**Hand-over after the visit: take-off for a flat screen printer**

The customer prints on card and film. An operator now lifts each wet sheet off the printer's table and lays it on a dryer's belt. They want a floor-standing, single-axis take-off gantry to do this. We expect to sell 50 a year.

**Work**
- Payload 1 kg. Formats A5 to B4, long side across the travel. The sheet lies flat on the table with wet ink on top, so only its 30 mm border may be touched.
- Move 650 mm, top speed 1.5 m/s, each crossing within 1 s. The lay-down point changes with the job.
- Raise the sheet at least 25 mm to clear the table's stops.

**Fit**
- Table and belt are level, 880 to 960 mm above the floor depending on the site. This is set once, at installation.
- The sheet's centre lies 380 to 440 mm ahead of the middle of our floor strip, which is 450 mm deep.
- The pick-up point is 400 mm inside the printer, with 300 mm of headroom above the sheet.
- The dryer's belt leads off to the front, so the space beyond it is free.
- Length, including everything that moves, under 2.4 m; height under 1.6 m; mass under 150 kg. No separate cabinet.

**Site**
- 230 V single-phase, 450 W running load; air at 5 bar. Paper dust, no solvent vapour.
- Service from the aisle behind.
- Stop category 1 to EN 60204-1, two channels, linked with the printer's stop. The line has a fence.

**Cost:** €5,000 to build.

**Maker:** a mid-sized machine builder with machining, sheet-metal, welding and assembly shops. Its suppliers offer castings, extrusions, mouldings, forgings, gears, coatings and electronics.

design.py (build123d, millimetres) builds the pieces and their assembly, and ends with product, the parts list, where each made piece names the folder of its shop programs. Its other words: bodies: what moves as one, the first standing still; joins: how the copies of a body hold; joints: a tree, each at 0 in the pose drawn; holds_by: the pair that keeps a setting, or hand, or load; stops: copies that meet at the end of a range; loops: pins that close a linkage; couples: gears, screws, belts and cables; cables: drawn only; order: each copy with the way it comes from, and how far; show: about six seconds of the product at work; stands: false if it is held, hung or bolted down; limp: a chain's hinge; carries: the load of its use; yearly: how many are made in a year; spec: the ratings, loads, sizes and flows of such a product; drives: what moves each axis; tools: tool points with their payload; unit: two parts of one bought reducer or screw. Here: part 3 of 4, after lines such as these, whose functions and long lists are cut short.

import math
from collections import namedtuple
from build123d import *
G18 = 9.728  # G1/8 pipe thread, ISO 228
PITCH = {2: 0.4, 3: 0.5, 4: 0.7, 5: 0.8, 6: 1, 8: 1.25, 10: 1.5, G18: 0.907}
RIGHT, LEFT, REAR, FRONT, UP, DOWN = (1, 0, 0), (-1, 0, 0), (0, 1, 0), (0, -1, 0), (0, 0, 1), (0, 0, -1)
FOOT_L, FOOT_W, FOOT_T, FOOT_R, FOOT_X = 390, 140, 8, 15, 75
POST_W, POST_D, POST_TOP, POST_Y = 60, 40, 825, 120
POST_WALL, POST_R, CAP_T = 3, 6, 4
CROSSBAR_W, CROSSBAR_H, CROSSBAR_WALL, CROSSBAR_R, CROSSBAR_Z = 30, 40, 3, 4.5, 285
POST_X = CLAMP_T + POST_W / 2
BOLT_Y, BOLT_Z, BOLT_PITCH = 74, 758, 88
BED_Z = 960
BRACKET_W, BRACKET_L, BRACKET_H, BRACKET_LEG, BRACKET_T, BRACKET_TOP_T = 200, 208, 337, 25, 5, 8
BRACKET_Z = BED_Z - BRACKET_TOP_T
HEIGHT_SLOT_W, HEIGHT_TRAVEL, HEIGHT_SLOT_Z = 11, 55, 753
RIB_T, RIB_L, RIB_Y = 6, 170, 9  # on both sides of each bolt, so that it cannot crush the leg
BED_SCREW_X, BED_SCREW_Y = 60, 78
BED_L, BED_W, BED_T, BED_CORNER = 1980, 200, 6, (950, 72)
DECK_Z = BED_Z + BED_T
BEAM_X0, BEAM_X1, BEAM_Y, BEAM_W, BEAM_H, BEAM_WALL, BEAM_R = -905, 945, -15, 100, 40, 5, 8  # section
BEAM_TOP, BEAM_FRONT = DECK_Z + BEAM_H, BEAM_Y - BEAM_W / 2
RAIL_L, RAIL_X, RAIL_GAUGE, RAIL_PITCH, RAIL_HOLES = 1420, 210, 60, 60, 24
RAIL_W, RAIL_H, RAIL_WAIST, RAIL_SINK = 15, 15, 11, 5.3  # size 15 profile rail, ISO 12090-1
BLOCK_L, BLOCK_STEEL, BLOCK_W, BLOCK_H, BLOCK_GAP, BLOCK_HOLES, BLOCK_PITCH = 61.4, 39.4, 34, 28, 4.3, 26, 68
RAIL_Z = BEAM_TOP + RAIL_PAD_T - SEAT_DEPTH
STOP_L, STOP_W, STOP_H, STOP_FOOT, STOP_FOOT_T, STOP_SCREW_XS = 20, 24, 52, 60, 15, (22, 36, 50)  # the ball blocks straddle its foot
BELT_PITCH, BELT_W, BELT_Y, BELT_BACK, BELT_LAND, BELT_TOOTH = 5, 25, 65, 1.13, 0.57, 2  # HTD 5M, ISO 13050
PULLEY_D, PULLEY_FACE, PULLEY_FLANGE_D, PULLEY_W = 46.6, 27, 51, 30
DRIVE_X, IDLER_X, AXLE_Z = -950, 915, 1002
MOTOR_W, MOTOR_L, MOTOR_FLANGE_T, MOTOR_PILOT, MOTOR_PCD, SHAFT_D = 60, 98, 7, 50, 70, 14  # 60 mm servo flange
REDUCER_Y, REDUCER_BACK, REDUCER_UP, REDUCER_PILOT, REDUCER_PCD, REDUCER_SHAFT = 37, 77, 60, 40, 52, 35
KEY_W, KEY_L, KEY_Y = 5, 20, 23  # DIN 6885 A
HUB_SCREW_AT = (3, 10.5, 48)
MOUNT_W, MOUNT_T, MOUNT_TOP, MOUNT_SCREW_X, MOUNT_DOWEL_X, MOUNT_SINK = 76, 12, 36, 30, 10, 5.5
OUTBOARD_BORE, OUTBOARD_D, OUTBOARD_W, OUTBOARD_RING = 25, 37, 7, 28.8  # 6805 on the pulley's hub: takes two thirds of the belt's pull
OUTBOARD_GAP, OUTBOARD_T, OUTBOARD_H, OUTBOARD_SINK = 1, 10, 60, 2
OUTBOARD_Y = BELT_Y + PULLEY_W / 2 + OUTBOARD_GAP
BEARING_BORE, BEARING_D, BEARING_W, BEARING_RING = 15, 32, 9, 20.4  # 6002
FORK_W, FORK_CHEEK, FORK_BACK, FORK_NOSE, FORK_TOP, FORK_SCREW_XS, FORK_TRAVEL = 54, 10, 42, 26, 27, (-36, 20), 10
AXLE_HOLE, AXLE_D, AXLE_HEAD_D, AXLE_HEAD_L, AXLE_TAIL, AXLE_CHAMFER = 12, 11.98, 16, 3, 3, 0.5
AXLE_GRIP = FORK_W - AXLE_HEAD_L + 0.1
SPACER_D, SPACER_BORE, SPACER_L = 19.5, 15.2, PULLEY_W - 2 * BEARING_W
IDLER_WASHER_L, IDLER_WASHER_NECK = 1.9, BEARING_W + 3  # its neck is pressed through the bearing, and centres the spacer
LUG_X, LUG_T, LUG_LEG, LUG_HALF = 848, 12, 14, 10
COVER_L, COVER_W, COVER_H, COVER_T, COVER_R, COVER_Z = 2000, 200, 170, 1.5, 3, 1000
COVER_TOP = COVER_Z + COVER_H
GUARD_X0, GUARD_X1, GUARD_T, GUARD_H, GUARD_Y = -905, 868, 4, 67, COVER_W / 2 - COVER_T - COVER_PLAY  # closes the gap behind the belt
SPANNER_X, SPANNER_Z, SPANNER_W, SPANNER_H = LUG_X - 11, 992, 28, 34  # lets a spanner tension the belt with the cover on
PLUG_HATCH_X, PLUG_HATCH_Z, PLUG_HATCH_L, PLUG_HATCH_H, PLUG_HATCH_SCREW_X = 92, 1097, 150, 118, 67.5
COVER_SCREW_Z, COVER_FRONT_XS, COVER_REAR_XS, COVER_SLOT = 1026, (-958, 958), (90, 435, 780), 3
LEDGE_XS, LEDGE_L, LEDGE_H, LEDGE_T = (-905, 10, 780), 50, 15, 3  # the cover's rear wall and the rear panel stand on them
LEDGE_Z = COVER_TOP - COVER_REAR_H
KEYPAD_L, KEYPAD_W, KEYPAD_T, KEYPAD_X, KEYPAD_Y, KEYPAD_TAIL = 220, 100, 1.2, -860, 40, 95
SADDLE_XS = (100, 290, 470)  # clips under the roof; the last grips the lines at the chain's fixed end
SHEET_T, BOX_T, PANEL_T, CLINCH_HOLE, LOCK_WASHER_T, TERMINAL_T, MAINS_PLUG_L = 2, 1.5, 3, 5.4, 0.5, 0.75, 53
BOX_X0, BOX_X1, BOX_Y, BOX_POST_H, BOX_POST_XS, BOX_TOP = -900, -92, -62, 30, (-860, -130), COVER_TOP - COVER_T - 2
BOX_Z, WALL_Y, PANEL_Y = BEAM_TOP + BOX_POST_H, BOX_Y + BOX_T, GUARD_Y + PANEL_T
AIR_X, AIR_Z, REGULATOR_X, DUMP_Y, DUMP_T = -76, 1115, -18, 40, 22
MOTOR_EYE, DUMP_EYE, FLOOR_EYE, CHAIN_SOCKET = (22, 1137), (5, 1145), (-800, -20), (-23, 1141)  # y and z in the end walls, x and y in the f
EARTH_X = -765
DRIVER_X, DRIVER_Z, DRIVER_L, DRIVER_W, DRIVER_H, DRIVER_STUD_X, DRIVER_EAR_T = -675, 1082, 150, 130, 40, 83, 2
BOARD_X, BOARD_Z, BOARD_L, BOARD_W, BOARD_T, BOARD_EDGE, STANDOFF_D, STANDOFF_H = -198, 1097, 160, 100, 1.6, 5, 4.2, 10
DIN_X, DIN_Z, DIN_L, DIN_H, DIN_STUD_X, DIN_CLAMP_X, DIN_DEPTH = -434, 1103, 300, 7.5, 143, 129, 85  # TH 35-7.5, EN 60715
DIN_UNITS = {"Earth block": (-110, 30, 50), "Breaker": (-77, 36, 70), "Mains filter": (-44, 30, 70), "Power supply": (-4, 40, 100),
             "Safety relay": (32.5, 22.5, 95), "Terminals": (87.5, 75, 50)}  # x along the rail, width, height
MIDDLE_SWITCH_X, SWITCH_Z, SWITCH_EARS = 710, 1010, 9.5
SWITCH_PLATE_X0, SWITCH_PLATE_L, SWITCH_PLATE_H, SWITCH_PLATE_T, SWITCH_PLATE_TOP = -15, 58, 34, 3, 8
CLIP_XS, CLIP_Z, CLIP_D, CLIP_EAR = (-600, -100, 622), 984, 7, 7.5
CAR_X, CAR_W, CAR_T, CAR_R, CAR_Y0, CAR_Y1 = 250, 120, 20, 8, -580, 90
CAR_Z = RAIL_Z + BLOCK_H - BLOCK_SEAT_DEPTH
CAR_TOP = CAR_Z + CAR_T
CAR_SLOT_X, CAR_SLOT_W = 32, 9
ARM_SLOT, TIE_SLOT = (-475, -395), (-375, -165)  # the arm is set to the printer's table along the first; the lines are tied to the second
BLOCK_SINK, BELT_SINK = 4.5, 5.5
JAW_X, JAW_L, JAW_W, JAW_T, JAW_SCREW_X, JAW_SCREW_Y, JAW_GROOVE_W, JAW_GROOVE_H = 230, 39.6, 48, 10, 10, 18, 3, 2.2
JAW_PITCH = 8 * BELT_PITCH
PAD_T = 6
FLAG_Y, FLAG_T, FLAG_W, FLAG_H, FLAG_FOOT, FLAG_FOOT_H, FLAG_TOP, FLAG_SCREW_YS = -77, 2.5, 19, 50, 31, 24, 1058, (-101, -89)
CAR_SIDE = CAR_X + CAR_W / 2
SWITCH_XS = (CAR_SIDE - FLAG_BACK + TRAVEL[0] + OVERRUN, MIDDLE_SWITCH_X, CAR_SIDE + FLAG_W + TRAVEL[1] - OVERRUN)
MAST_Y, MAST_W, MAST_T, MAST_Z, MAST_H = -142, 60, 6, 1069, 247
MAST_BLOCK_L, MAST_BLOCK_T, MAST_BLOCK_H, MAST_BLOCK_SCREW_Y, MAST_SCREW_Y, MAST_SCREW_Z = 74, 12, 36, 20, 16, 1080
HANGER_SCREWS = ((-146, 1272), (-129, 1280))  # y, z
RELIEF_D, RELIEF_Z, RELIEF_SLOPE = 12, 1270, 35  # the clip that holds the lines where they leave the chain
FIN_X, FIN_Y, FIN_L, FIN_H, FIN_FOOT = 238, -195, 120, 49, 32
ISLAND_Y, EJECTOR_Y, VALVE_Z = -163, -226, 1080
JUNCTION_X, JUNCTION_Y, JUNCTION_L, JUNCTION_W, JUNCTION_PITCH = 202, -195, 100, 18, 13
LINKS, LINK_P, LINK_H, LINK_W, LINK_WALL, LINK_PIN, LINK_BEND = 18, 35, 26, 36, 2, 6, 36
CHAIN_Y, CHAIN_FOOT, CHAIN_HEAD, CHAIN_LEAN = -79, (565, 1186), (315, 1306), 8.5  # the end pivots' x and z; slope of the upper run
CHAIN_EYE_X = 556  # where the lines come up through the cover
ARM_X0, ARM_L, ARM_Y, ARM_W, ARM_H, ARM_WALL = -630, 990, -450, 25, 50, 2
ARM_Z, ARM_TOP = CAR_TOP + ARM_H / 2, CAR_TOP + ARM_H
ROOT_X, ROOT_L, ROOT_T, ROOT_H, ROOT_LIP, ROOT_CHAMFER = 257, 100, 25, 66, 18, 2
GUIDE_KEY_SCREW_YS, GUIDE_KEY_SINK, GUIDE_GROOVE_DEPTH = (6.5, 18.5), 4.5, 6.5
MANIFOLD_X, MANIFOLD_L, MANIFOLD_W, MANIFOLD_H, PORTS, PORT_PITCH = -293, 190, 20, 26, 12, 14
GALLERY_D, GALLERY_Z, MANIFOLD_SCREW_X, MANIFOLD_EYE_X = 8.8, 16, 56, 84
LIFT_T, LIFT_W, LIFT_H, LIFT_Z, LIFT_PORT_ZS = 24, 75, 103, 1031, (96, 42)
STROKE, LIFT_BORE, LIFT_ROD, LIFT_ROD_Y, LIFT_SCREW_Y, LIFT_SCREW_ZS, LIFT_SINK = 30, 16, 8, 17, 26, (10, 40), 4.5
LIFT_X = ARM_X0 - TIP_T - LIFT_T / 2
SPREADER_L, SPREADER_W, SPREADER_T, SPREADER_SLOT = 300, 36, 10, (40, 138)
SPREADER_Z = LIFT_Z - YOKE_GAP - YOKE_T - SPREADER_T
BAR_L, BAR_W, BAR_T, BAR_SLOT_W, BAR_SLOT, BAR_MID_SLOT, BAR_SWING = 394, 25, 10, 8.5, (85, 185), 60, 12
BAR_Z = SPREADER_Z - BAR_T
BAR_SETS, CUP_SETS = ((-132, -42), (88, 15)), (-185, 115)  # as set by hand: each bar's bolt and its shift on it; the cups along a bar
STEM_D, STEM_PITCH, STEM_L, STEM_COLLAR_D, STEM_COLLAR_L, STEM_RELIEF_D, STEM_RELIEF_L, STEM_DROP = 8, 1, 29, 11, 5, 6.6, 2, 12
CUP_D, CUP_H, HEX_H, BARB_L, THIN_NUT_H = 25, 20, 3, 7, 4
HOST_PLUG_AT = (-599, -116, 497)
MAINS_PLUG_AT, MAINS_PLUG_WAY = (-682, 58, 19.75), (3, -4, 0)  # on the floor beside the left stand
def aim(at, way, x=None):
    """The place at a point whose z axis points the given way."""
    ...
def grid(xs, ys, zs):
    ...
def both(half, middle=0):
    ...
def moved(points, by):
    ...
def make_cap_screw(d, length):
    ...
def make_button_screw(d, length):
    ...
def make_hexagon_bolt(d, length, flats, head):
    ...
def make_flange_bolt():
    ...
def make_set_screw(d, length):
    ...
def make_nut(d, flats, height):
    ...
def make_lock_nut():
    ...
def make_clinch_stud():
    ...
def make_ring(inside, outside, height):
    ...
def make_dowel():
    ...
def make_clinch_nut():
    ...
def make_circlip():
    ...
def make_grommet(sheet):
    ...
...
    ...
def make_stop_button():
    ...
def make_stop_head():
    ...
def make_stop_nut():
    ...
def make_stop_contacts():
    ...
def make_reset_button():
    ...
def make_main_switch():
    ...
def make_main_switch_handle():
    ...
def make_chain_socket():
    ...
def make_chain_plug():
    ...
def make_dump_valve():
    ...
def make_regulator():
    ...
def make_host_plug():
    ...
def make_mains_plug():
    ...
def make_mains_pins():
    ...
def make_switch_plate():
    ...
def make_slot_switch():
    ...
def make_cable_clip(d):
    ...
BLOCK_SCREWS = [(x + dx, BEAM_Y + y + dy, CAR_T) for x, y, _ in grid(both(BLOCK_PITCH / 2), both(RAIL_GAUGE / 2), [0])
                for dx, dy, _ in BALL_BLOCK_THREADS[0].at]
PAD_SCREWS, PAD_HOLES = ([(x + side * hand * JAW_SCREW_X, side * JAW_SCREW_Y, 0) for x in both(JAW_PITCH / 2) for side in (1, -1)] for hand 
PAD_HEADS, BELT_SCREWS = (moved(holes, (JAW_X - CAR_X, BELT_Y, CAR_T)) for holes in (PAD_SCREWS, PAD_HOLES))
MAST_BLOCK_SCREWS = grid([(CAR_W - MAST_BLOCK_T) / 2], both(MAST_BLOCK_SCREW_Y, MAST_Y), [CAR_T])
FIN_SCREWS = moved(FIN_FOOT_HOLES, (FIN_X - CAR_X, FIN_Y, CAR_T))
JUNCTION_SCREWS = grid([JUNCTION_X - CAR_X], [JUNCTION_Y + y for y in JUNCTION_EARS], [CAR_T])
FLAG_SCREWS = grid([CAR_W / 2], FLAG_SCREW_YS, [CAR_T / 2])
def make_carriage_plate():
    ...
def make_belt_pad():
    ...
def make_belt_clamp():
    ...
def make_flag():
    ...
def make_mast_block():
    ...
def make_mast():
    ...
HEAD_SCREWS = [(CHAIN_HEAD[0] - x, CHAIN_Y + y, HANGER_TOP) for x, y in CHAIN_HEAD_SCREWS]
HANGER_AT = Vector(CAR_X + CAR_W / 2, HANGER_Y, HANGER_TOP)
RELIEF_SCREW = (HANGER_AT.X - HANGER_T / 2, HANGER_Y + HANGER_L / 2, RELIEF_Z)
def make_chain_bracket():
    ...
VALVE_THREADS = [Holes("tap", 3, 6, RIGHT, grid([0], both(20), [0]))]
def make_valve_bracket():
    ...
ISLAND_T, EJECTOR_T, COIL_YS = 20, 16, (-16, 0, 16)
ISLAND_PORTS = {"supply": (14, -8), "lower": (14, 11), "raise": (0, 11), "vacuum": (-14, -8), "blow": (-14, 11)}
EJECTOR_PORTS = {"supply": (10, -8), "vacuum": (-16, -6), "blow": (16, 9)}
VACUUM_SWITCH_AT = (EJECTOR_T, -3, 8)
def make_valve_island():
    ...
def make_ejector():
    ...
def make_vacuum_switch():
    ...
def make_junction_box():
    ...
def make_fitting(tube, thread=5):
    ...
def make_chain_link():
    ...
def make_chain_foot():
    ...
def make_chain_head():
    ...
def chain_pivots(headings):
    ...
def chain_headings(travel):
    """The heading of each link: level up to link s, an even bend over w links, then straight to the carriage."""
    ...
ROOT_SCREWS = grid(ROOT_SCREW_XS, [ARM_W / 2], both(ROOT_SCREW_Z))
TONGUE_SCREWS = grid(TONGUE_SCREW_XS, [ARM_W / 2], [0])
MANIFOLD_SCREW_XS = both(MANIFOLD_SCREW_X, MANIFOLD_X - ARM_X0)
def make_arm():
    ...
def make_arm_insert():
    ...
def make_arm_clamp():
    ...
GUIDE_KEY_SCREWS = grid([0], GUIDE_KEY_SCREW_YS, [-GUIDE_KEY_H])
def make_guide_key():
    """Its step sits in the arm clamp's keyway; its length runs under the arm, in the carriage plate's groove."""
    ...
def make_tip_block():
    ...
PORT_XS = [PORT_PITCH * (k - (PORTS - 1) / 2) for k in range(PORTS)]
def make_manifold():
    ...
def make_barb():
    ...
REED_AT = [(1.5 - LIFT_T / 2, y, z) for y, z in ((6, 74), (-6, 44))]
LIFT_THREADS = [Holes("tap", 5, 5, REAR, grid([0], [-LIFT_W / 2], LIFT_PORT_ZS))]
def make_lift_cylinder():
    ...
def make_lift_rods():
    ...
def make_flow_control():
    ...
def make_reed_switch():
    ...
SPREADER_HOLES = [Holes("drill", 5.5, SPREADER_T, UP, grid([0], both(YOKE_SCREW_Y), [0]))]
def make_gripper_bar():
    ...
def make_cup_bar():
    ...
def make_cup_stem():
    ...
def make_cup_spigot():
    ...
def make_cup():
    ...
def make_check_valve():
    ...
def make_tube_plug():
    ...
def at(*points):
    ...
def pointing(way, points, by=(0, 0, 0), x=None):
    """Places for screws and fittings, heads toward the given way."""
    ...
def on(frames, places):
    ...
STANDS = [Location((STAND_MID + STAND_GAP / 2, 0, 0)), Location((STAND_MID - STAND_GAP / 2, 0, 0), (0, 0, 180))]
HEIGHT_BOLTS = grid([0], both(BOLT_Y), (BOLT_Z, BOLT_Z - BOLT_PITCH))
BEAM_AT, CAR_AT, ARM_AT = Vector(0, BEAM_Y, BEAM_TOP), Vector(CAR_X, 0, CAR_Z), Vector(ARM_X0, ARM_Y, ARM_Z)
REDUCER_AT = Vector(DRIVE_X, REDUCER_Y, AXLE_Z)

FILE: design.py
MOTOR_AT = REDUCER_AT + (0, -REDUCER_BACK, REDUCER_UP)
LIFT_AT, MANIFOLD_AT = Vector(LIFT_X, ARM_Y, LIFT_Z), Vector(MANIFOLD_X, ARM_Y, ARM_TOP)
ISLAND_AT, EJECTOR_AT = Vector(FIN_X + SHEET_T, ISLAND_Y, VALVE_Z), Vector(FIN_X + SHEET_T, EJECTOR_Y, VALVE_Z)
ISLAND_SEATS = {name: ISLAND_AT + (ISLAND_T, *p) for name, p in ISLAND_PORTS.items()}
EJECTOR_SEATS = {name: EJECTOR_AT + (EJECTOR_T, *p) for name, p in EJECTOR_PORTS.items()}
GUIDE_KEY_AT = Vector(CAR_X, ARM_Y - ARM_W / 2 - ROOT_T, CAR_TOP)
PULLEY = [aim((DRIVE_X, BELT_Y, AXLE_Z), REAR, RIGHT)]
IDLER = [aim((IDLER_X, BELT_Y, AXLE_Z), REAR, RIGHT)]
HEADINGS = chain_headings(0)
PIVOTS = [(x, CHAIN_Y, z) for x, z in chain_pivots(HEADINGS)]
BAR_BOLTS = [(LIFT_X + x, ARM_Y, BAR_Z) for x, _ in BAR_SETS]
BARS = [Location(bolt, (0, 0, BAR_SWING)) * Location((0, shift, 0)) for bolt, (_, shift) in zip(BAR_BOLTS, BAR_SETS)]
STEMS = on(BARS, at(*grid([0], CUP_SETS, [-STEM_DROP])))
SPARES = [aim((-592, -519, 842), (-0.5, 0.1, 1)), aim((-612, -502, 840), (-0.15, -0.2, 1))]
PLUGS = [aim((-620, -520, 868), (-0.2, 0.1, 1)), aim((-479, -481, 1073), (0.2, 0.1, -1))]
TIE_AT, TIE_WAY = Vector(-491, -487, 1100), Vector(-62, -15, -50).normalized()
SWITCH_FACE = BEAM_FRONT - SWITCH_PLATE_T
RELIEF = aim(RELIEF_SCREW, REAR, Vector(DOWN).rotate(Axis.Y, -RELIEF_SLOPE)) * Location((-RELIEF_D / 2 - CLIP_EAR, 0, 0))
STOPS = [Location((x, BEAM_Y, BEAM_TOP), (0, 0, turn)) for x, turn in zip(STOP_XS, (0, 180))]
HOODS = [Location((DRIVE_X - MOUNT_W / 2, BELT_Y, AXLE_Z + MOUNT_TOP), (0, 0, 180)), Location((IDLER_X + FORK_NOSE, BELT_Y, AXLE_Z + FORK_TOP))]
CLINCH_NUTS = {"Cover": pointing(DOWN, CHAIN_NUTS, (0, 0, COVER_Z - COVER_T)) + pointing(FRONT, PLUG_HATCH_SCREWS, (0, -COVER_T, 0)),
               "Rear panel": pointing(FRONT, LID_SCREWS, LID_AT - (0, PANEL_T, 0)),
               "Socket wall": pointing(LEFT, DUMP_SCREWS, DUMP_AT - (BOX_T, 0, 0))}
PRESSED_INTO = {"Clinch nut": [host for host, nuts in CLINCH_NUTS.items() for _ in nuts], "Earth stud": list(EARTH_STUDS),
                "Clip stud": ["Cover"] * len(CLIP_STUDS), "Wall stud": ["Shelf"] * len(DRIVER_STUDS + DIN_STUDS), "Standoff": ["Shelf"] * len(STANDOFFS)}
DIN, NUT_SHIFT = [aim(DIN_AT, REAR, RIGHT)], (0, SHEET_T - PANEL_T, 0)
STUDS = [aim(head, way, lead) for (head, way, _), lead in zip(EARTH_STUDS.values(), (RIGHT, FRONT, RIGHT))]
EARTH_SEATS = [stud * Location((0, 0, sheet)) for stud, (_, _, sheet) in zip(STUDS, EARTH_STUDS.values())] + [aim(BEAM_AT + (EARTH_X, 0, 0), UP, LEFT)]
EARTH_NUT = Location((0, 0, LOCK_WASHER_T + TERMINAL_T))

PLACES = {
    "Foot": on(STANDS, at((FOOT_X, 0, 0))),
    "Post": on(STANDS, at(*grid([POST_X], both(POST_Y), [FOOT_T]))),
    "Post cap": on(STANDS, at(*grid([POST_X], both(POST_Y), [POST_TOP - CAP_T]))),
    "Gusset": on(STANDS, at(*grid([POST_X + POST_W / 2], both(POST_Y), [FOOT_T]))),
    "Crossbar": on(STANDS, at((POST_X, 0, CROSSBAR_Z))),
    "Clamp plate": on(STANDS, at((0, 0, POST_TOP))),
    "Height bolt": on(STANDS, pointing(LEFT, HEIGHT_BOLTS, (-BRACKET_LEG - 2, 0, 0))),
    "Height washer": on(STANDS, pointing(LEFT, HEIGHT_BOLTS, (-BRACKET_LEG, 0, 0))),
    "Slot plate": on(STANDS, at(*grid((-BRACKET_T, -BRACKET_LEG), [0], [BRACKET_Z]))),
    "Bracket rib": on(STANDS, at(*grid([0], [y for bolt in both(BOLT_Y) for y in both(RIB_Y, bolt)], [HEIGHT_SLOT_Z - BOLT_PITCH / 2]))),
    "Bracket cheek": on(STANDS, at(*grid([0], both((BRACKET_W - BRACKET_T) / 2), [BRACKET_Z]))),
    "Bracket top": on(STANDS, at((0, 0, BRACKET_Z))),
    "Bed plate": at((0, 0, BED_Z)),
    "Bed screw": pointing(UP, grid(BED_SCREW_XS, both(BED_SCREW_Y), [DECK_Z])),
    "Beam": at(BEAM_AT),
    "Jack lug": at((LUG_X, BELT_Y, AXLE_Z)),
    "Rail pad": at(*grid([RAIL_X], both(RAIL_GAUGE / 2, BEAM_Y), [BEAM_TOP])),
    "Belt guard": at(GUARD_AT),
    "Cover ledge": at(*grid(LEDGE_XS, [GUARD_Y], [LEDGE_Z])),
    "Cover lug": at(*grid(COVER_FRONT_XS, [COVER_T - COVER_W / 2], [DECK_Z])),
    "Spanner hatch": at((SPANNER_X, GUARD_Y, SPANNER_Z)),
    "Hatch screw": pointing(REAR, HATCH_SCREWS, (0, COVER_T, 0)),
    "Rail": at(*grid([RAIL_X], both(RAIL_GAUGE / 2, BEAM_Y), [RAIL_Z])),
    "Rail screw": pointing(UP, RAIL_SCREWS, (0, BEAM_Y, RAIL_Z + RAIL_H - RAIL_SINK)),
    "Buffer block": STOPS,
    "Buffer block screw": pointing(UP, STOP_SCREWS, BEAM_AT + (0, 0, STOP_FOOT_T)),
    **dict.fromkeys(("Buffer stud", "Buffer"), on(STOPS, pointing(RIGHT, [(0, 0, BUFFER_Z - BEAM_TOP)]))),
    **dict.fromkeys(("Motor bracket", "Reducer", "Reducer output"), at(REDUCER_AT)),
    "Motor bracket screw": pointing(DOWN, MOUNT_SCREWS, (0, 0, BED_Z)),
    "Dowel": pointing(UP, DOWELS, (0, 0, BED_Z - BED_T)),
    "Reducer screw": pointing(REAR, MOUNT_HOLES[0].at, REDUCER_AT - (0, MOUNT_SINK, 0)),
    "Reducer input": at(REDUCER_AT - (0, REDUCER_BACK, 0)),
    **dict.fromkeys(("Servo motor", "Servo rotor"), [aim(MOTOR_AT, UP, REAR)]),
    "Motor screw": pointing(UP, grid(MOTOR_BOLTS, MOTOR_BOLTS, [MOTOR_FLANGE_T]), MOTOR_AT),
    "Hub screw": pointing(RIGHT, [HUB_SCREW_AT], REDUCER_AT - (0, REDUCER_BACK, 0)),
    "Key": at(REDUCER_AT + (SHAFT_D / 2 - 3, KEY_Y, 0)),
    "Drive pulley": PULLEY,
    **dict.fromkeys(("Drive bearing outer ring", "Drive bearing inner ring"), on(PULLEY, at((0, 0, OUTBOARD_Y - BELT_Y)))),
    "Bearing sleeve": pointing(FRONT, OUTBOARD_HOLES[0].at, (DRIVE_X, OUTBOARD_Y, AXLE_Z)),
    "Bearing plate": at((DRIVE_X, OUTBOARD_Y, AXLE_Z)),
    "Bearing plate screw": pointing(REAR, OUTBOARD_HOLES[0].at, (DRIVE_X, OUTBOARD_Y + OUTBOARD_T - OUTBOARD_SINK, AXLE_Z)),
    "Pulley set screw": [aim((DRIVE_X + side * (tip + 10), BELT_Y, AXLE_Z), (side, 0, 0)) for side, tip in ((1, SHAFT_D / 2 + 2), (-1, SHAFT_D / 2))],
    "Belt": at((DRIVE_X, BELT_Y, AXLE_Z)),
    "Idler fork": at((IDLER_X, BELT_Y, AXLE_Z)),
    "Fork screw": pointing(DOWN, FORK_SCREWS, (0, 0, BED_Z)),
    "Jack screw": pointing(LEFT, [(IDLER_X - FORK_BACK - 40, BELT_Y, AXLE_Z)], x=REAR),
    "Jack nut": pointing(LEFT, [(LUG_X, BELT_Y, AXLE_Z)], x=REAR),
    "Idler pulley": IDLER,
    **dict.fromkeys(("Bearing outer ring", "Bearing inner ring"), on(IDLER, at((0, 0, -PULLEY_W / 2), (0, 0, SPACER_L / 2)))),
    "Idler spacer": on(IDLER, pointing(DOWN, [(0, 0, SPACER_L / 2)])),
    "Idler washer": on(IDLER, [aim((0, 0, -side * (PULLEY_W / 2 + IDLER_WASHER_L)), (0, 0, side)) for side in (1, -1)]),
    "Idler shaft": on(IDLER, at((0, 0, AXLE_HEAD_L - FORK_W / 2))),
    "Circlip": on(IDLER, at((0, 0, AXLE_HEAD_L - FORK_W / 2 + AXLE_GRIP + 0.05))),
    "Pulley hood": HOODS,
    "Hood screw": on(HOODS, pointing(UP, HOOD_SCREWS, (0, 0, SHEET_T))),
    "Cover": at((0, 0, COVER_Z)),
    "Cover end": at(*grid(both((COVER_L - COVER_T) / 2), [0], [COVER_Z])),
    "End panel": at((COVER_L / 2, 0, COVER_Z + COVER_H / 2)),
    "Keypad": at((KEYPAD_X, KEYPAD_Y, COVER_TOP)),
    "Clip stud": pointing(DOWN, CLIP_STUDS),
    "Cable saddle": pointing(DOWN, grid(SADDLE_XS, [CHAIN_Y], [COVER_TOP - COVER_T]), x=REAR),
    "Clip nut": pointing(DOWN, CLIP_STUDS, (0, 0, -COVER_T - 2.4)),
    "Cover grommet": at((CHAIN_EYE_X, CHAIN_Y, COVER_TOP)),
    "Clinch nut": [nut for nuts in CLINCH_NUTS.values() for nut in nuts],
    "Cover screw": pointing(REAR, grid(COVER_REAR_XS, [COVER_W / 2], [COVER_SCREW_Z])),
    "Plug hatch": at((PLUG_HATCH_X, COVER_W / 2, PLUG_HATCH_Z)),
    "Plug hatch screw": pointing(REAR, PLUG_HATCH_SCREWS, (0, COVER_T, 0)),
    **dict.fromkeys(("Shelf", "Mains guard"), at(BOX_AT)),
    "Socket wall": at((BOX_X1 - BOX_T, BOX_Y, BOX_Z)),
    **dict.fromkeys(("Rear panel", "Louvre panel"), at(LID_AT)),
    "Lid screw": pointing(REAR, LID_SCREWS, LID_AT + (0, BOX_T, 0)),
    "Box post": pointing(UP, BOX_POSTS, BEAM_AT),
    "Box screw": pointing(UP, BOX_SCREWS, (0, 0, BOX_T)),
    "Panel screw": pointing(REAR, PANEL_SCREWS, (0, PANEL_T, 0)),
    "Box grommet": [aim((BOX_X0, *MOTOR_EYE), LEFT), aim((BOX_X1, *DUMP_EYE), RIGHT), aim((*FLOOR_EYE, BOX_Z + BOX_T), UP)],
    "Wall stud": pointing(REAR, DRIVER_STUDS + DIN_STUDS),
    "Wall nut": pointing(REAR, moved(DRIVER_STUDS, (0, DRIVER_EAR_T, 0)) + moved(DIN_STUDS, (0, 1, 0)), (0, BOX_T, 0)),
    "Servo driver": at(DRIVER_AT),
    "Standoff": pointing(REAR, STANDOFFS),
    "Control board": [BOARD],
    "Board screw": pointing(REAR, STANDOFFS, (0, STANDOFF_H + BOARD_T, 0)),
    **dict.fromkeys(("Gland", "Gland seal", "Gland dome"), pointing(REAR, GLAND_SEATS)),
    "Gland nut": pointing(REAR, GLAND_SEATS, NUT_SHIFT),
    **dict.fromkeys(("Main switch", "Main switch handle"), [aim(MAIN_SWITCH_AT, REAR, RIGHT)]),
    "Main switch screw": pointing(REAR, MAIN_SWITCH_SCREWS, (0, MAIN_SWITCH_PLATE_T, 0)),
    **dict.fromkeys(("Stop button", "Stop head", "Stop contacts"), [aim(BUTTON_AT, REAR, RIGHT)]),
    "Stop nut": pointing(REAR, [BUTTON_AT], NUT_SHIFT),
    **dict.fromkeys(("Reset button", "Reset contacts"), [aim(RESET_AT, REAR, RIGHT)]),
    "Reset nut": pointing(REAR, [RESET_AT], NUT_SHIFT),
    **dict.fromkeys(("Chain socket", "Socket nut", "Chain plug"), [aim((BOX_X1, *CHAIN_SOCKET), RIGHT)]),
    "Panel grommet": pointing(REAR, [AIR_AT]),
    "Regulator": at(REGULATOR_AT),
    "Regulator screw": pointing(FRONT, REGULATOR_THREADS[0].at, REGULATOR_AT - (0, PANEL_T, 0)),
    "Dump valve": at(DUMP_AT),
    "Dump valve screw": pointing(RIGHT, DUMP_SCREWS, DUMP_AT + (DUMP_T, 0, 0)),
    "DIN rail": DIN,
    "End clamp": on(DIN, at(*grid(both(DIN_CLAMP_X), [0], [DIN_H]))),
    **{name: on(DIN, at((x, 0, DIN_H))) for name, (x, _, _) in DIN_UNITS.items()},
    "Earth stud": STUDS,
    "Earth lock washer": EARTH_SEATS,
    **dict.fromkeys(("Earth terminal", "Terminal sleeve"), on(EARTH_SEATS, at((0, 0, LOCK_WASHER_T)))),
    "Earth nut": on(EARTH_SEATS[:-1], [EARTH_NUT]),
    "Earth screw": on(EARTH_SEATS[-1:], [EARTH_NUT]),
    "Switch plate": at(*grid(SWITCH_XS, [BEAM_FRONT], [SWITCH_Z])),
    "Switch plate screw": pointing(FRONT, SWITCH_PLATE_SCREWS, BEAM_AT - (0, SWITCH_PLATE_T, 0)),
    "Slot switch": at(*grid(SWITCH_XS, [SWITCH_FACE], [SWITCH_Z])),
    "Switch screw": pointing(FRONT, grid([x + dx for x in SWITCH_XS for dx in both(SWITCH_EARS)], [SWITCH_FACE - 3], [SWITCH_Z])),
    "Cable clip": pointing(FRONT, grid(CLIP_XS, [BEAM_FRONT], [CLIP_Z]), x=UP),
    "Clip screw": pointing(FRONT, CLIP_SCREWS, BEAM_AT - (0, 2.4, 0)),
    "Chain foot": at(PIVOTS[0]),
    "Chain foot screw": pointing(UP, CHAIN_NUTS, (0, 0, COVER_Z + LINK_WALL)),
    "Chain link": [Location(pivot, (0, -heading, 0)) for pivot, heading in zip(PIVOTS, HEADINGS)],
    "Chain head": [Location(PIVOTS[-1], (0, 180, 0))],
    "Chain head screw": pointing(UP, HEAD_SCREWS, (0, 0, LINK_WALL)),
    "Ball block": at(*grid(both(BLOCK_PITCH / 2, CAR_X), both(RAIL_GAUGE / 2, BEAM_Y), [RAIL_Z])),
    "Carriage plate": at(CAR_AT),
    "Block screw": pointing(UP, BLOCK_SCREWS, CAR_AT - (0, 0, BLOCK_SINK)),
    "Belt pad": at((JAW_X, BELT_Y, CAR_Z - PAD_T)),
    "Belt clamp": at(*grid(both(JAW_PITCH / 2, JAW_X), [BELT_Y], [CAR_Z - PAD_T - BELT_BACK - BELT_LAND])),
    "Belt pad screw": pointing(UP, PAD_SCREWS, (JAW_X, BELT_Y, CAR_Z)),
    "Belt clamp screw": pointing(UP, BELT_SCREWS, CAR_AT - (0, 0, BELT_SINK)),
    "Flag": at((CAR_SIDE, FLAG_Y, FLAG_TOP)),
    "Flag screw": pointing(RIGHT, FLAG_SCREWS, CAR_AT + (FLAG_T, 0, 0)),
    "Mast block": at((CAR_SIDE, MAST_Y, CAR_TOP)),

    "Mast block screw": pointing(DOWN, MAST_BLOCK_SCREWS, CAR_AT - (0, 0, CAR_T)),
    "Mast": at((CAR_SIDE, MAST_Y, MAST_Z)),
    "Mast screw": pointing(RIGHT, grid([CAR_SIDE + MAST_T], both(MAST_SCREW_Y, MAST_Y), [MAST_SCREW_Z])),
    "Chain bracket": at(HANGER_AT),
    "Chain bracket screw": pointing(RIGHT, [(CAR_SIDE + MAST_T, y, z) for y, z in HANGER_SCREWS]),
    "Relief clip": [RELIEF],
    "Relief screw": pointing(REAR, [RELIEF_SCREW], (0, 2.4, 0)),
    "Valve bracket": at((FIN_X, FIN_Y, CAR_TOP)),
    "Valve bracket screw": pointing(UP, FIN_SCREWS, CAR_AT + (0, 0, SHEET_T)),
    "Valve island": at(ISLAND_AT),
    "Ejector": at(EJECTOR_AT),
    "Valve screw": [place for unit in (ISLAND_AT, EJECTOR_AT) for place in pointing(LEFT, VALVE_THREADS[0].at, unit - (SHEET_T, 0, 0))],
    "Vacuum switch": pointing(RIGHT, [VACUUM_SWITCH_AT], EJECTOR_AT),
    "Valve fitting": pointing(RIGHT, [ISLAND_SEATS["supply"], ISLAND_SEATS["vacuum"]]),
    "Small fitting": pointing(RIGHT, [ISLAND_SEATS["lower"], ISLAND_SEATS["raise"], ISLAND_SEATS["blow"], EJECTOR_SEATS["blow"]]),
    "Ejector fitting": pointing(RIGHT, [EJECTOR_SEATS["supply"], EJECTOR_SEATS["vacuum"]]),
    "Junction box": at((JUNCTION_X, JUNCTION_Y, CAR_TOP)),
    "Junction box screw": pointing(UP, JUNCTION_SCREWS, CAR_AT + (0, 0, 12)),
    "Arm clamp": at((ROOT_X, ARM_Y - ARM_W / 2, ARM_Z)),
    "Guide key": at(GUIDE_KEY_AT),
    "Guide key screw": pointing(DOWN, GUIDE_KEY_SCREWS, GUIDE_KEY_AT + (0, 0, GUIDE_KEY_SINK)),
    "Arm clamp washer": pointing(DOWN, grid(both(CAR_SLOT_X, CAR_X), ARM_SLOT[:1], [CAR_Z])),
    "Arm clamp screw": pointing(DOWN, grid(both(CAR_SLOT_X, CAR_X), ARM_SLOT[:1], [CAR_Z - 1.6])),
    **dict.fromkeys(("Arm", "Tip block"), at(ARM_AT)),
    "Arm insert": at((ROOT_X, ARM_Y, ARM_Z)),
    "Arm screw": pointing(REAR, ROOT_SCREWS, (ROOT_X, ARM_Y, ARM_Z)),
    "Tip screw": pointing(REAR, TONGUE_SCREWS, ARM_AT),
    "Manifold": at(MANIFOLD_AT),
    "Manifold screw": pointing(DOWN, grid(MANIFOLD_SCREW_XS, [0], [ARM_H / 2 - ARM_WALL]), ARM_AT),
    "Manifold fitting": pointing(RIGHT, [(MANIFOLD_L / 2, 0, GALLERY_Z)], MANIFOLD_AT),
    "Manifold plug": pointing(LEFT, [(-MANIFOLD_L / 2, 0, GALLERY_Z)], MANIFOLD_AT),
    "Manifold barb": pointing(UP, grid(PORT_XS, [0], [MANIFOLD_H]), MANIFOLD_AT),
    **dict.fromkeys(("Lift cylinder", "Lift rods"), at(LIFT_AT)),
    "Lift screw": pointing(LEFT, grid([LIFT_SINK - LIFT_T / 2], both(LIFT_SCREW_Y), LIFT_SCREW_ZS), LIFT_AT),
    "Flow control": pointing(FRONT, LIFT_THREADS[0].at, LIFT_AT, (-1, 0, -1)),
    "Reed switch": pointing(UP, REED_AT, LIFT_AT),
    "Reed set screw": pointing(LEFT, REED_AT, LIFT_AT + (-1.27, 0, 3)),
    "Gripper bar": at((LIFT_X, ARM_Y, SPREADER_Z)),
    "Gripper bar screw": pointing(DOWN, SPREADER_HOLES[0].at, (LIFT_X, ARM_Y, SPREADER_Z)),
    "Cup bar": BARS,
    "Cup bar bolt": pointing(DOWN, BAR_BOLTS, (0, 0, -1.6)),
    "Cup bolt washer": pointing(DOWN, BAR_BOLTS),
    "Cup bar washer": pointing(UP, BAR_BOLTS, (0, 0, BAR_T + SPREADER_T)),
    "Cup bar nut": pointing(UP, BAR_BOLTS, (0, 0, BAR_T + SPREADER_T + 1.6)),
    "Cup stem": STEMS,
    "Lower stem nut": on(STEMS, at((0, 0, STEM_DROP - THIN_NUT_H))),
    "Upper stem nut": on(STEMS, at((0, 0, STEM_DROP + BAR_T))),
    "Stem barb": on(STEMS, at((0, 0, STEM_L))),
    "Cup spigot": STEMS + SPARES,
    "Cup": on(STEMS + SPARES, at((0, 0, -HEX_H))),
    "Check valve": SPARES,
    "Tube plug": PLUGS,
    "Cable tie": [aim(TIE_AT, TIE_WAY)],
    "Host plug": at(HOST_PLUG_AT),
    **dict.fromkeys(("Mains plug", "Mains pins"), [aim(MAINS_PLUG_AT, MAINS_PLUG_WAY)]),
}

# All screws of the drive, the idler, the carriage and the arm go in with medium threadlocker
SCREWS = {
    "Height bolt": ("ISO4762", 10, 40), "Bed screw": ("ISO4762", 8, 16), "Rail screw": ("ISO4762", 4, 20),
    "Buffer block screw": ("ISO4762", 5, 20), "Motor bracket screw": ("ISO4762", 6, 16), "Reducer screw": ("ISO4762", 5, 16),
    "Motor screw": ("ISO4762", 5, 16), "Bearing plate screw": ("ISO4762", 5, 50), "Hood screw": ("ISO7380", 4, 8),
    "Cover screw": ("ISO7380", 4, 6), "Hatch screw": ("ISO7380", 4, 6), "Plug hatch screw": ("ISO7380", 4, 6),
    "Lid screw": ("ISO7380", 4, 8), "Box screw": ("ISO7380", 5, 8),
    "Board screw": ("ISO7380", 3, 6), "Main switch screw": ("ISO7380", 4, 12), "Dump valve screw": ("ISO4762", 4, 25),
    "Panel screw": ("ISO7380", 4, 8), "Regulator screw": ("ISO7380", 4, 8), "Belt pad screw": ("ISO4762", 5, 16), "Guide key screw": ("ISO4762", 4, 12),
    "Earth screw": ("ISO7380", 4, 8), "Switch plate screw": ("ISO7380", 4, 8), "Switch screw": ("ISO7380", 3, 6),
    "Clip screw": ("ISO7380", 4, 8), "Chain foot screw": ("ISO7380", 4, 8), "Chain head screw": ("ISO7380", 4, 8),
    "Block screw": ("ISO4762", 4, 16), "Belt clamp screw": ("ISO4762", 5, 30), "Flag screw": ("ISO7380", 3, 8),
    "Mast block screw": ("ISO4762", 5, 30), "Mast screw": ("ISO7380", 5, 12), "Chain bracket screw": ("ISO7380", 4, 12),
    "Valve bracket screw": ("ISO7380", 4, 8), "Valve screw": ("ISO7380", 3, 6), "Junction box screw": ("ISO4762", 4, 20),
    "Arm clamp screw": ("ISO7380", 8, 35), "Arm screw": ("ISO4762", 6, 35), "Tip screw": ("ISO7380", 5, 10),
    "Manifold screw": ("ISO7380", 4, 8), "Lift screw": ("ISO4762", 4, 25), "Gripper bar screw": ("ISO7380", 5, 16),
    "Cup bar bolt": ("ISO7380", 8, 35), "Hub screw": ("ISO4762", 4, 10), "Relief screw": ("ISO7380", 4, 8),
}


def placed(name, piece):
    return [place * piece for place in PLACES[name]]


def screws(name):
    standard, d, length = SCREWS[name]
    return placed(name, {"ISO4762": make_cap_screw, "ISO7380": make_button_screw}[standard](d, length))


if __name__ == "__main__":
    assembly = Compound(children=[
        *placed("Foot", make_foot()),  # Foot
        *placed("Post", make_post()),  # Post
        *placed("Post cap", make_post_cap()),  # Post cap
        *placed("Gusset", make_gusset()),  # Gusset
        *placed("Crossbar", make_crossbar()),  # Crossbar
        *placed("Clamp plate", make_clamp_plate()),  # Clamp plate
        *screws("Height bolt"),  # Height bolt
        *placed("Height washer", make_ring(10.5, 20, 2)),  # Height washer
        *placed("Slot plate", make_slot_plate()),  # Slot plate
        *placed("Bracket rib", make_bracket_rib()),  # Bracket rib
        *placed("Bracket cheek", make_bracket_cheek()),  # Bracket cheek
        *placed("Bracket top", make_bracket_top()),  # Bracket top
        *placed("Bed plate", make_bed_plate()),  # Bed plate
        *screws("Bed screw"),  # Bed screw
        *placed("Beam", make_beam()),  # Beam
        *placed("Jack lug", make_jack_lug()),  # Jack lug
        *placed("Rail pad", make_rail_pad()),  # Rail pad
        *placed("Belt guard", make_belt_guard()),  # Belt guard
        *placed("Cover ledge", make_cover_ledge()),  # Cover ledge
        *placed("Cover lug", make_cover_lug()),  # Cover lug
        *placed("Spanner hatch", make_spanner_hatch()),  # Spanner hatch
        *screws("Hatch screw"),  # Hatch screw
        *placed("Rail", make_rail()),  # Rail
        *screws("Rail screw"),  # Rail screw
        *placed("Buffer block", make_buffer_block()),  # Buffer block
        *screws("Buffer block screw"),  # Buffer block screw
        *placed("Buffer stud", make_buffer_stud()),  # Buffer stud
        *placed("Buffer", make_buffer()),  # Buffer
        *placed("Motor bracket", make_motor_bracket()),  # Motor bracket
        *placed("Reducer", make_reducer()),  # Reducer
        *placed("Reducer output", make_reducer_output()),  # Reducer output
        *screws("Motor bracket screw"),  # Motor bracket screw
        *placed("Dowel", make_dowel()),  # Dowel
        *screws("Reducer screw"),  # Reducer screw
        *placed("Reducer input", make_reducer_input()),  # Reducer input
        *placed("Servo motor", make_servo_motor()),  # Servo motor
        *placed("Servo rotor", make_servo_rotor()),  # Servo rotor
        *screws("Motor screw"),  # Motor screw
        *screws("Hub screw"),  # Hub screw
        *placed("Key", make_key()),  # Key
        *placed("Drive pulley", make_drive_pulley()),  # Drive pulley
        *placed("Drive bearing outer ring", make_ring(OUTBOARD_RING + 0.06, OUTBOARD_D, OUTBOARD_W)),  # Drive bearing outer ring
        *placed("Drive bearing inner ring", make_ring(OUTBOARD_BORE, OUTBOARD_RING, OUTBOARD_W)),  # Drive bearing inner ring
        *placed("Bearing sleeve", make_bearing_sleeve()),  # Bearing sleeve
        *placed("Bearing plate", make_bearing_plate()),  # Bearing plate
        *screws("Bearing plate screw"),  # Bearing plate screw
        *placed("Pulley set screw", make_set_screw(5, 10)),  # Pulley set screw
        *placed("Belt", make_belt()),  # Belt
        *placed("Idler fork", make_idler_fork()),  # Idler fork
        *placed("Fork screw", make_flange_bolt()),  # Fork screw
        *placed("Jack screw", make_hexagon_bolt(8, 40, 13, 5.3)),  # Jack screw
        *placed("Jack nut", make_nut(8, 13, 6.8)),  # Jack nut
        *placed("Idler pulley", make_idler_pulley()),  # Idler pulley
        *placed("Bearing outer ring", make_ring(BEARING_RING + 0.06, BEARING_D, BEARING_W)),  # Bearing outer ring
        *placed("Bearing inner ring", make_ring(BEARING_BORE, BEARING_RING, BEARING_W)),  # Bearing inner ring
        *placed("Idler spacer", make_idler_spacer()),  # Idler spacer
        *placed("Idler washer", make_idler_washer()),  # Idler washer
        *placed("Idler shaft", make_idler_shaft()),  # Idler shaft
        *placed("Circlip", make_circlip()),  # Circlip
        *placed("Pulley hood", make_pulley_hood()),  # Pulley hood
        *screws("Hood screw"),  # Hood screw
        *placed("Cover", make_cover()),  # Cover
        *placed("Cover end", make_cover_end()),  # Cover end
        *placed("End panel", make_end_panel()),  # End panel
        *placed("Keypad", make_keypad()),  # Keypad
        *placed("Clip stud", make_clinch_stud()),  # Clip stud
        *placed("Cable saddle", make_cable_clip(RELIEF_D)),  # Cable saddle
        *placed("Clip nut", make_nut(4, 7, 3.2)),  # Clip nut
        *placed("Cover grommet", make_grommet(COVER_T)),  # Cover grommet
        *placed("Clinch nut", make_clinch_nut()),  # Clinch nut
        *screws("Cover screw"),  # Cover screw
        *placed("Plug hatch", make_plug_hatch()),  # Plug hatch
        *screws("Plug hatch screw"),  # Plug hatch screw
        *placed("Shelf", make_shelf()),  # Shelf
        *placed("Louvre panel", make_louvre_panel()),  # Louvre panel
        *placed("Mains guard", make_mains_guard()),  # Mains guard
        *placed("Socket wall", make_socket_wall()),  # Socket wall
        *screws("Lid screw"),  # Lid screw
        *placed("Box post", make_box_post()),  # Box post
        *screws("Box screw"),  # Box screw
        *screws("Panel screw"),  # Panel screw
        *placed("Box grommet", make_grommet(BOX_T)),  # Box grommet
        *placed("Wall stud", make_clinch_stud()),  # Wall stud
        *placed("Wall nut", make_nut(4, 7, 3.2)),  # Wall nut
        *placed("Servo driver", make_servo_driver()),  # Servo driver
        *placed("Standoff", make_ring(3, STANDOFF_D, STANDOFF_H)),  # Standoff
        *placed("Control board", make_control_board()),  # Control board
        *screws("Board screw"),  # Board screw
        *placed("Rear panel", make_rear_panel()),  # Rear panel
        *placed("Gland", make_gland()),  # Gland
        *placed("Gland seal", make_gland_seal()),  # Gland seal
        *placed("Gland dome", make_gland_dome()),  # Gland dome
        *placed("Gland nut", make_gland_nut()),  # Gland nut
        *placed("Main switch", make_main_switch()),  # Main switch
        *placed("Main switch handle", make_main_switch_handle()),  # Main switch handle
        *screws("Main switch screw"),  # Main switch screw
        *placed("Stop button", make_stop_button()),  # Stop button
        *placed("Stop head", make_stop_head()),  # Stop head
        *placed("Stop nut", make_stop_nut()),  # Stop nut
        *placed("Stop contacts", make_stop_contacts()),  # Stop contacts
        *placed("Reset button", make_reset_button()),  # Reset button
        *placed("Reset nut", make_stop_nut()),  # Reset nut
        *placed("Reset contacts", make_stop_contacts()),  # Reset contacts
        *placed("Chain socket", make_chain_socket()),  # Chain socket
        *placed("Socket nut", make_nut(16, 18, 2)),  # Socket nut
        *placed("Chain plug", make_chain_plug()),  # Chain plug
        *placed("Panel grommet", make_grommet(PANEL_T)),  # Panel grommet
        *placed("Regulator", make_regulator()),  # Regulator
        *screws("Regulator screw"),  # Regulator screw
        *placed("Dump valve", make_dump_valve()),  # Dump valve
        *screws("Dump valve screw"),  # Dump valve screw
        *placed("DIN rail", make_din_rail()),  # DIN rail
        *placed("End clamp", make_end_clamp()),  # End clamp
        *placed("Breaker", make_din_unit("Breaker")),  # Breaker
        *placed("Mains filter", make_din_unit("Mains filter")),  # Mains filter
        *placed("Power supply", make_din_unit("Power supply")),  # Power supply
        *placed("Safety relay", make_din_unit("Safety relay")),  # Safety relay
        *placed("Terminals", make_din_unit("Terminals")),  # Terminals
        *placed("Earth block", make_din_unit("Earth block")),  # Earth block
        *placed("Earth stud", make_clinch_stud()),  # Earth stud
        *placed("Earth nut", make_nut(4, 7, 3.2)),  # Earth nut
        *placed("Earth terminal", make_ring_terminal()),  # Earth terminal
        *placed("Terminal sleeve", make_terminal_sleeve()),  # Terminal sleeve
        *placed("Earth lock washer", make_toothed_washer()),  # Earth lock washer
        *screws("Earth screw"),  # Earth screw
        *placed("Switch plate", make_switch_plate()),  # Switch plate
        *screws("Switch plate screw"),  # Switch plate screw
        *placed("Slot switch", make_slot_switch()),  # Slot switch
        *screws("Switch screw"),  # Switch screw
        *placed("Cable clip", make_cable_clip(CLIP_D)),  # Cable clip
        *screws("Clip screw"),  # Clip screw
        *placed("Chain foot", make_chain_foot()),  # Chain foot
        *screws("Chain foot screw"),  # Chain foot screw
        *placed("Chain link", make_chain_link()),  # Chain link
        *placed("Chain head", make_chain_head()),  # Chain head
        *screws("Chain head screw"),  # Chain head screw
        *placed("Ball block", make_ball_block()),  # Ball block
        *placed("Carriage plate", make_carriage_plate()),  # Carriage plate
        *screws("Block screw"),  # Block screw
        *placed("Belt pad", make_belt_pad()),  # Belt pad
        *placed("Belt clamp", make_belt_clamp()),  # Belt clamp
        *screws("Belt pad screw"),  # Belt pad screw
        *screws("Belt clamp screw"),  # Belt clamp screw
        *placed("Flag", make_flag()),  # Flag
        *screws("Flag screw"),  # Flag screw
        *placed("Mast block", make_mast_block()),  # Mast block
        *screws("Mast block screw"),  # Mast block screw
        *placed("Mast", make_mast()),  # Mast
        *screws("Mast screw"),  # Mast screw
        *placed("Chain bracket", make_chain_bracket()),  # Chain bracket
        *screws("Chain bracket screw"),  # Chain bracket screw
        *placed("Relief clip", make_cable_clip(RELIEF_D)),  # Relief clip
        *screws("Relief screw"),  # Relief screw
        *placed("Valve bracket", make_valve_bracket()),  # Valve bracket
        *screws("Valve bracket screw"),  # Valve bracket screw
        *placed("Valve island", make_valve_island()),  # Valve island
        *placed("Ejector", make_ejector()),  # Ejector
        *screws("Valve screw"),  # Valve screw
        *placed("Vacuum switch", make_vacuum_switch()),  # Vacuum switch
        *placed("Valve fitting", make_fitting(6)),  # Valve fitting
        *placed("Small fitting", make_fitting(4)),  # Small fitting
        *placed("Ejector fitting", make_fitting(6)),  # Ejector fitting
        *placed("Junction box", make_junction_box()),  # Junction box
        *screws("Junction box screw"),  # Junction box screw
        *placed("Arm clamp", make_arm_clamp()),  # Arm clamp
        *placed("Guide key", make_guide_key()),  # Guide key
        *screws("Guide key screw"),  # Guide key screw
        *placed("Arm clamp washer", make_ring(8.4, 16, 1.6)),  # Arm clamp washer
        *screws("Arm clamp screw"),  # Arm clamp screw
        *placed("Arm", make_arm()),  # Arm
        *placed("Tip block", make_tip_block()),  # Tip block
        *placed("Arm insert", make_arm_insert()),  # Arm insert
        *screws("Arm screw"),  # Arm screw
        *screws("Tip screw"),  # Tip screw
        *placed("Manifold", make_manifold()),  # Manifold
        *screws("Manifold screw"),  # Manifold screw
        *placed("Manifold fitting", make_fitting(6, G18)),  # Manifold fitting
        *placed("Manifold plug", make_set_screw(G18, 7)),  # Manifold plug
        *placed("Manifold barb", make_barb()),  # Manifold barb
        *placed("Lift cylinder", make_lift_cylinder()),  # Lift cylinder
        *placed("Lift rods", make_lift_rods()),  # Lift rods
        *screws("Lift screw"),  # Lift screw
        *placed("Flow control", make_flow_control()),  # Flow control
        *placed("Reed switch", make_reed_switch()),  # Reed switch
        *placed("Reed set screw", make_set_screw(2, 3)),  # Reed set screw
        *placed("Gripper bar", make_gripper_bar()),  # Gripper bar
        *screws("Gripper bar screw"),  # Gripper bar screw
        *placed("Cup bar", make_cup_bar()),  # Cup bar
        *screws("Cup bar bolt"),  # Cup bar bolt
        *placed("Cup bolt washer", make_ring(8.4, 16, 1.6)),  # Cup bolt washer
        *placed("Cup bar washer", make_ring(8.4, 16, 1.6)),  # Cup bar washer
        *placed("Cup bar nut", make_lock_nut()),  # Cup bar nut
        *placed("Cup stem", make_cup_stem()),  # Cup stem
        *placed("Lower stem nut", make_nut(8, 13, THIN_NUT_H)),  # Lower stem nut
        *placed("Upper stem nut", make_nut(8, 13, THIN_NUT_H)),  # Upper stem nut
        *placed("Stem barb", make_barb()),  # Stem barb
        *placed("Cup spigot", make_cup_spigot()),  # Cup spigot
        *placed("Cup", make_cup()),  # Cup
        *placed("Check valve", make_check_valve()),  # Check valve
        *placed("Tube plug", make_tube_plug()),  # Tube plug
        *placed("Cable tie", make_ring(22, 24.4, 7)),  # Cable tie
        *placed("Host plug", make_host_plug()),  # Host plug
        *placed("Mains plug", make_mains_plug()),  # Mains plug
        *placed("Mains pins", make_mains_pins()),  # Mains pins
    ])


# Pieces

S235, DC01, AL6061, FREE_CUTTING = "mild steel S235", "steel DC01", "aluminium 6061-T6", "free-cutting steel 11SMnPb30"
BLACK, WHITE, GREY, ZINC, OXIDE, CLEAR = "#141715 paint", "#eeeef1 paint", "#3d433f paint", "zinc steel", "blackened steel", "aluminium"
OLIVE_ZINC = "#6f7c68 zinc steel"
MADE = {
    (S235, BLACK): ["Foot", "Post", "Post cap", "Gusset", "Crossbar", "Clamp plate", "Bed plate", "Beam", "Jack lug", "Belt guard", "Cover lug",
                    "Rail pad", "Cover ledge"],
    (S235, OLIVE_ZINC): ["Slot plate", "Bracket rib", "Bracket cheek", "Bracket top"],
    (S235, OXIDE): ["Buffer block", "Motor bracket", "Idler fork", "Bearing plate"],
    (FREE_CUTTING, OXIDE): ["Idler spacer", "Idler washer", "Bearing sleeve"],
    ("steel C45", OXIDE): ["Idler shaft", "Guide key"],
    (DC01, WHITE): ["Cover", "Cover end", "Plug hatch"],
    (DC01, GREY): ["Shelf", "Louvre panel", "Rear panel", "Mains guard", "Socket wall", "Pulley hood", "Spanner hatch"],
    (DC01, ZINC): ["Switch plate", "Flag", "Valve bracket"],
    ("aluminium 5052-H32", "#a4a6a6 paint"): ["End panel"],
    (AL6061, CLEAR): ["Carriage plate", "Belt pad", "Belt clamp", "Mast block", "Mast", "Arm clamp", "Arm insert", "Tip block", "Manifold", "Gripper bar",
                      "Cup bar", "Chain bracket"],
    ("aluminium 6063-T6", "black anodised"): ["Arm"],
    ("brass C360", "nickel"): ["Cup stem"],
    ("FR4", "green"): ["Control board"],
}


def bought(name, material, finish, grams, threads=(), **more):
    return {"bought": name, "material": material, "finish": finish, "grams": grams, **({"threads": list(threads)} if threads else {}), **more}


def thread(male, d, z0, z1, pitch=None):
    return [{"male": male, "d": d, "pitch": pitch or PITCH[d], "from": [0, 0, z0], "to": [0, 0, z1]}]


def tapped(table):
    return [{"male": False, "d": h.d, "pitch": PITCH[h.d], "from": p, "to": Vector(p) + Vector(h.along) * h.depth} for h in table if h.kind == "tap"
            for p in h.at]


GUIDE = "profile rail and carriage 15, standard, 1420 long, 11.4 kN"
SERVO = "AC servo motor 400 W, 200 V 2.8 A, 1.27 N m, 3000 rpm, 60 flange, 17-bit encoder"
REDUCER = "right-angle planetary reducer 60, 5:1, 30 N m, 500 N radial load"
CHAIN = "nylon cable chain 22 x 27, pitch 35, with end brackets"
LIFT = "twin-rod guided air cylinder 16 x 30 with bumpers, 7 bar"
SUCKER = "bellows suction cup 25 mm, 1.5 folds, silicone, M5 male, 17 N"
BUTTON = "emergency stop button 22 mm, 40 mm head, twist release, 4 NC in two double blocks"
BUFFER = "elastomer profile damper 32 x 32, 23 J in 16 mm, with shoulder screw M6"
GLAND = "cable gland M16 x 1.5, cable 4.5 to 10 mm, nylon, IP68"
RESET = "push button 22 mm, flush, blue, 1 NO"
ISOLATOR = "main switch, rotary, 2-pole, 230 V 16 A, padlockable, with earth terminal"
SOCKET = "circular panel socket GX16, 8 pins, 24 V 5 A, keyed, with nut"
RING_TERMINAL = "crimp ring terminal M4, red, 0.5-1.5 mm2"
CEE_PLUG = "European mains plug CEE 7/7, 16 A, rewireable"
BLUE = "#2b35b8 plastic"
BARB = bought("barb nipple M5 with captive sealing ring, for tube of 3 bore", "brass", "nickel", 2, thread(True, 5, 0, -4))
PIECES = {
    **{name: {"folder": name.lower().replace(" ", "_"), "material": material, "finish": finish} for (material, finish), names in MADE.items()
       for name in names},
    **{name: {"bought": f"{standard} M{d}x{length}", "finish": OXIDE if standard == "ISO4762" else ZINC} for name, (standard, d, length) in SCREWS.items()},
    **{name: {"bought": standard} for name, standard in {
        "Height washer": "ISO7089 M10", "Arm clamp washer": "ISO7089 M8", "Cup bolt washer": "ISO7089 M8", "Cup bar washer": "ISO7089 M8",
        "Jack screw": "ISO4017 M8x40", "Jack nut": "ISO4032 M8", "Pulley set screw": "ISO4026 M5x10", "Reed set screw": "ISO4026 M2x3",
        "Dowel": "ISO2338 5x12", "Clinch nut": "CLINCH M4", "Earth stud": "STUD M4x8", "Earth nut": "ISO4032 M4", "Cup bar nut": "ISO7040 M8",
        "Lower stem nut": "ISO4035 M8x1", "Upper stem nut": "ISO4035 M8x1", "Bearing outer ring": "BEARING 6002", "Bearing inner ring": "BEARING 6002",
        "Drive bearing outer ring": "BEARING 6805", "Drive bearing inner ring": "BEARING 6805", "Clip nut": "ISO4032 M4", "Wall nut": "ISO4032 M4"}.items()},
    "Clip stud": {"bought": "STUD M4x8", "finish": WHITE},  # their flush heads are coated with the sheet
    "Wall stud": {"bought": "STUD M4x8", "finish": GREY},
    "Standoff": {"bought": "STANDOFF M3x10", "finish": GREY},
    "Fork screw": bought("hexagon flange bolt DIN 6921 M5x16, 8.8", "steel", ZINC, 4.9, thread(True, 5, 0, -16)),
    "Box post": bought("hexagon standoff M5 x 30 + 8, male-female, 8 across flats", "steel", ZINC, 13.9,
                       thread(True, 5, 0, -8) + thread(False, 5, BOX_POST_H, BOX_POST_H - 10)),
    "Rail": bought(GUIDE, "bearing steel", "ground steel", 2060),
    "Ball block": bought(GUIDE, "bearing steel", "ground steel", 180, tapped(BALL_BLOCK_THREADS)),
    "Buffer stud": bought(BUFFER, "steel", ZINC, 8, thread(True, 6, 0, -9)),
    "Buffer": bought(BUFFER, "TPE", "black rubber", 18),
    "Servo motor": bought(SERVO, "aluminium", "black paint", 1000),
    "Servo rotor": bought(SERVO, "steel", "steel", 350),
    "Reducer": bought(REDUCER, "aluminium", "dark grey paint", 1250, tapped(REDUCER_THREADS)),
    "Reducer output": bought(REDUCER, "steel", "steel", 320),
    "Reducer input": bought(REDUCER, "steel", "steel", 130, tapped(HUB_THREADS)),
    "Key": bought("parallel key DIN 6885 A 5 x 5 x 20", "steel", "steel", 4),
    "Drive pulley": bought("timing pulley HTD 5M, 30 teeth, 25 mm belt, bore 14, keyway, hub 25 k5", "aluminium 6061", CLEAR, 122,
                           tapped(PULLEY_THREADS)),
    "Idler pulley": bought("timing idler pulley HTD 5M, 30 teeth, 25 mm belt, bore 32", "aluminium 6061", CLEAR, 70),
    "Belt": bought(f"timing belt HTD 5M, 25 wide, polyurethane with steel cords, open, {BELT_TEETH * BELT_PITCH} long", "TPU", "black rubber", 400,
                   flexible=True),
    "Circlip": bought("shaft circlip DIN 471 12 x 1, groove 11.5 x 1.1", "spring steel", OXIDE, 0.5, flexible=True),
    "Keypad": bought("membrane keypad, 4 keys, one with a raised cap, 5 V, self-adhesive", "PET", "#77787c plastic", 30),
    "Cable saddle": bought("nylon P-clip 12 mm, 10 wide, M4", "PA6", "black plastic", 1),
    **dict.fromkeys(("Cover grommet", "Box grommet"),
                    bought("rubber grommet for a 20 mm hole, 20 x 15, 1.5 mm panel", "rubber", "black rubber", 2, flexible=True)),
    "Panel grommet": bought("rubber grommet for a 20 mm hole, 20 x 15, 3 mm panel", "rubber", "black rubber", 2, flexible=True),
    "Servo driver": bought("servo driver 230 V 400 W, 8.5 A peak, 24 V pulse input, quick stop, braking resistor, dynamic brake, safe torque off",
                           "aluminium", "dark grey plastic", 800),
    "Power supply": bought("power supply 24 V 60 W, 2.5 A, DIN rail clip", "PC", "dark grey plastic", 330),
    "Gland": bought(GLAND, "PA6", "black plastic", 3.3, thread(True, 16, 1, -7, 1.5)),
    "Gland seal": bought(GLAND, "rubber", "black rubber", 1),
    "Gland dome": bought(GLAND, "PA6", "black plastic", 2.1),
    "Gland nut": bought(GLAND, "PA6", "black plastic", 1.3, thread(False, 16, -SHEET_T, -SHEET_T - 5, 1.5)),
    "Stop button": bought(BUTTON, "PA6", "black plastic", 14, thread(True, 22, -0.5, -13, 1.5)),
    "Stop head": bought(BUTTON, "PA6", "red plastic", 14),
    "Stop nut": bought(BUTTON, "PA6", "grey plastic", 4, thread(False, 22, -SHEET_T, -SHEET_T - 6, 1.5)),
    "Stop contacts": bought(BUTTON, "PA6", "grey plastic", 28),
    "Reset button": bought(RESET, "PA6", BLUE, 12, thread(True, 22, -0.5, -13, 1.5)),
    "Reset nut": bought(RESET, "PA6", "grey plastic", 4, thread(False, 22, -SHEET_T, -SHEET_T - 6, 1.5)),
    "Reset contacts": bought(RESET, "PA6", "grey plastic", 20),
    "Main switch": bought(ISOLATOR, "PA6 V0", "grey plastic", 70, tapped(MAIN_SWITCH_THREADS)),
    "Main switch handle": bought(ISOLATOR, "PA6 V0", "black plastic", 25),
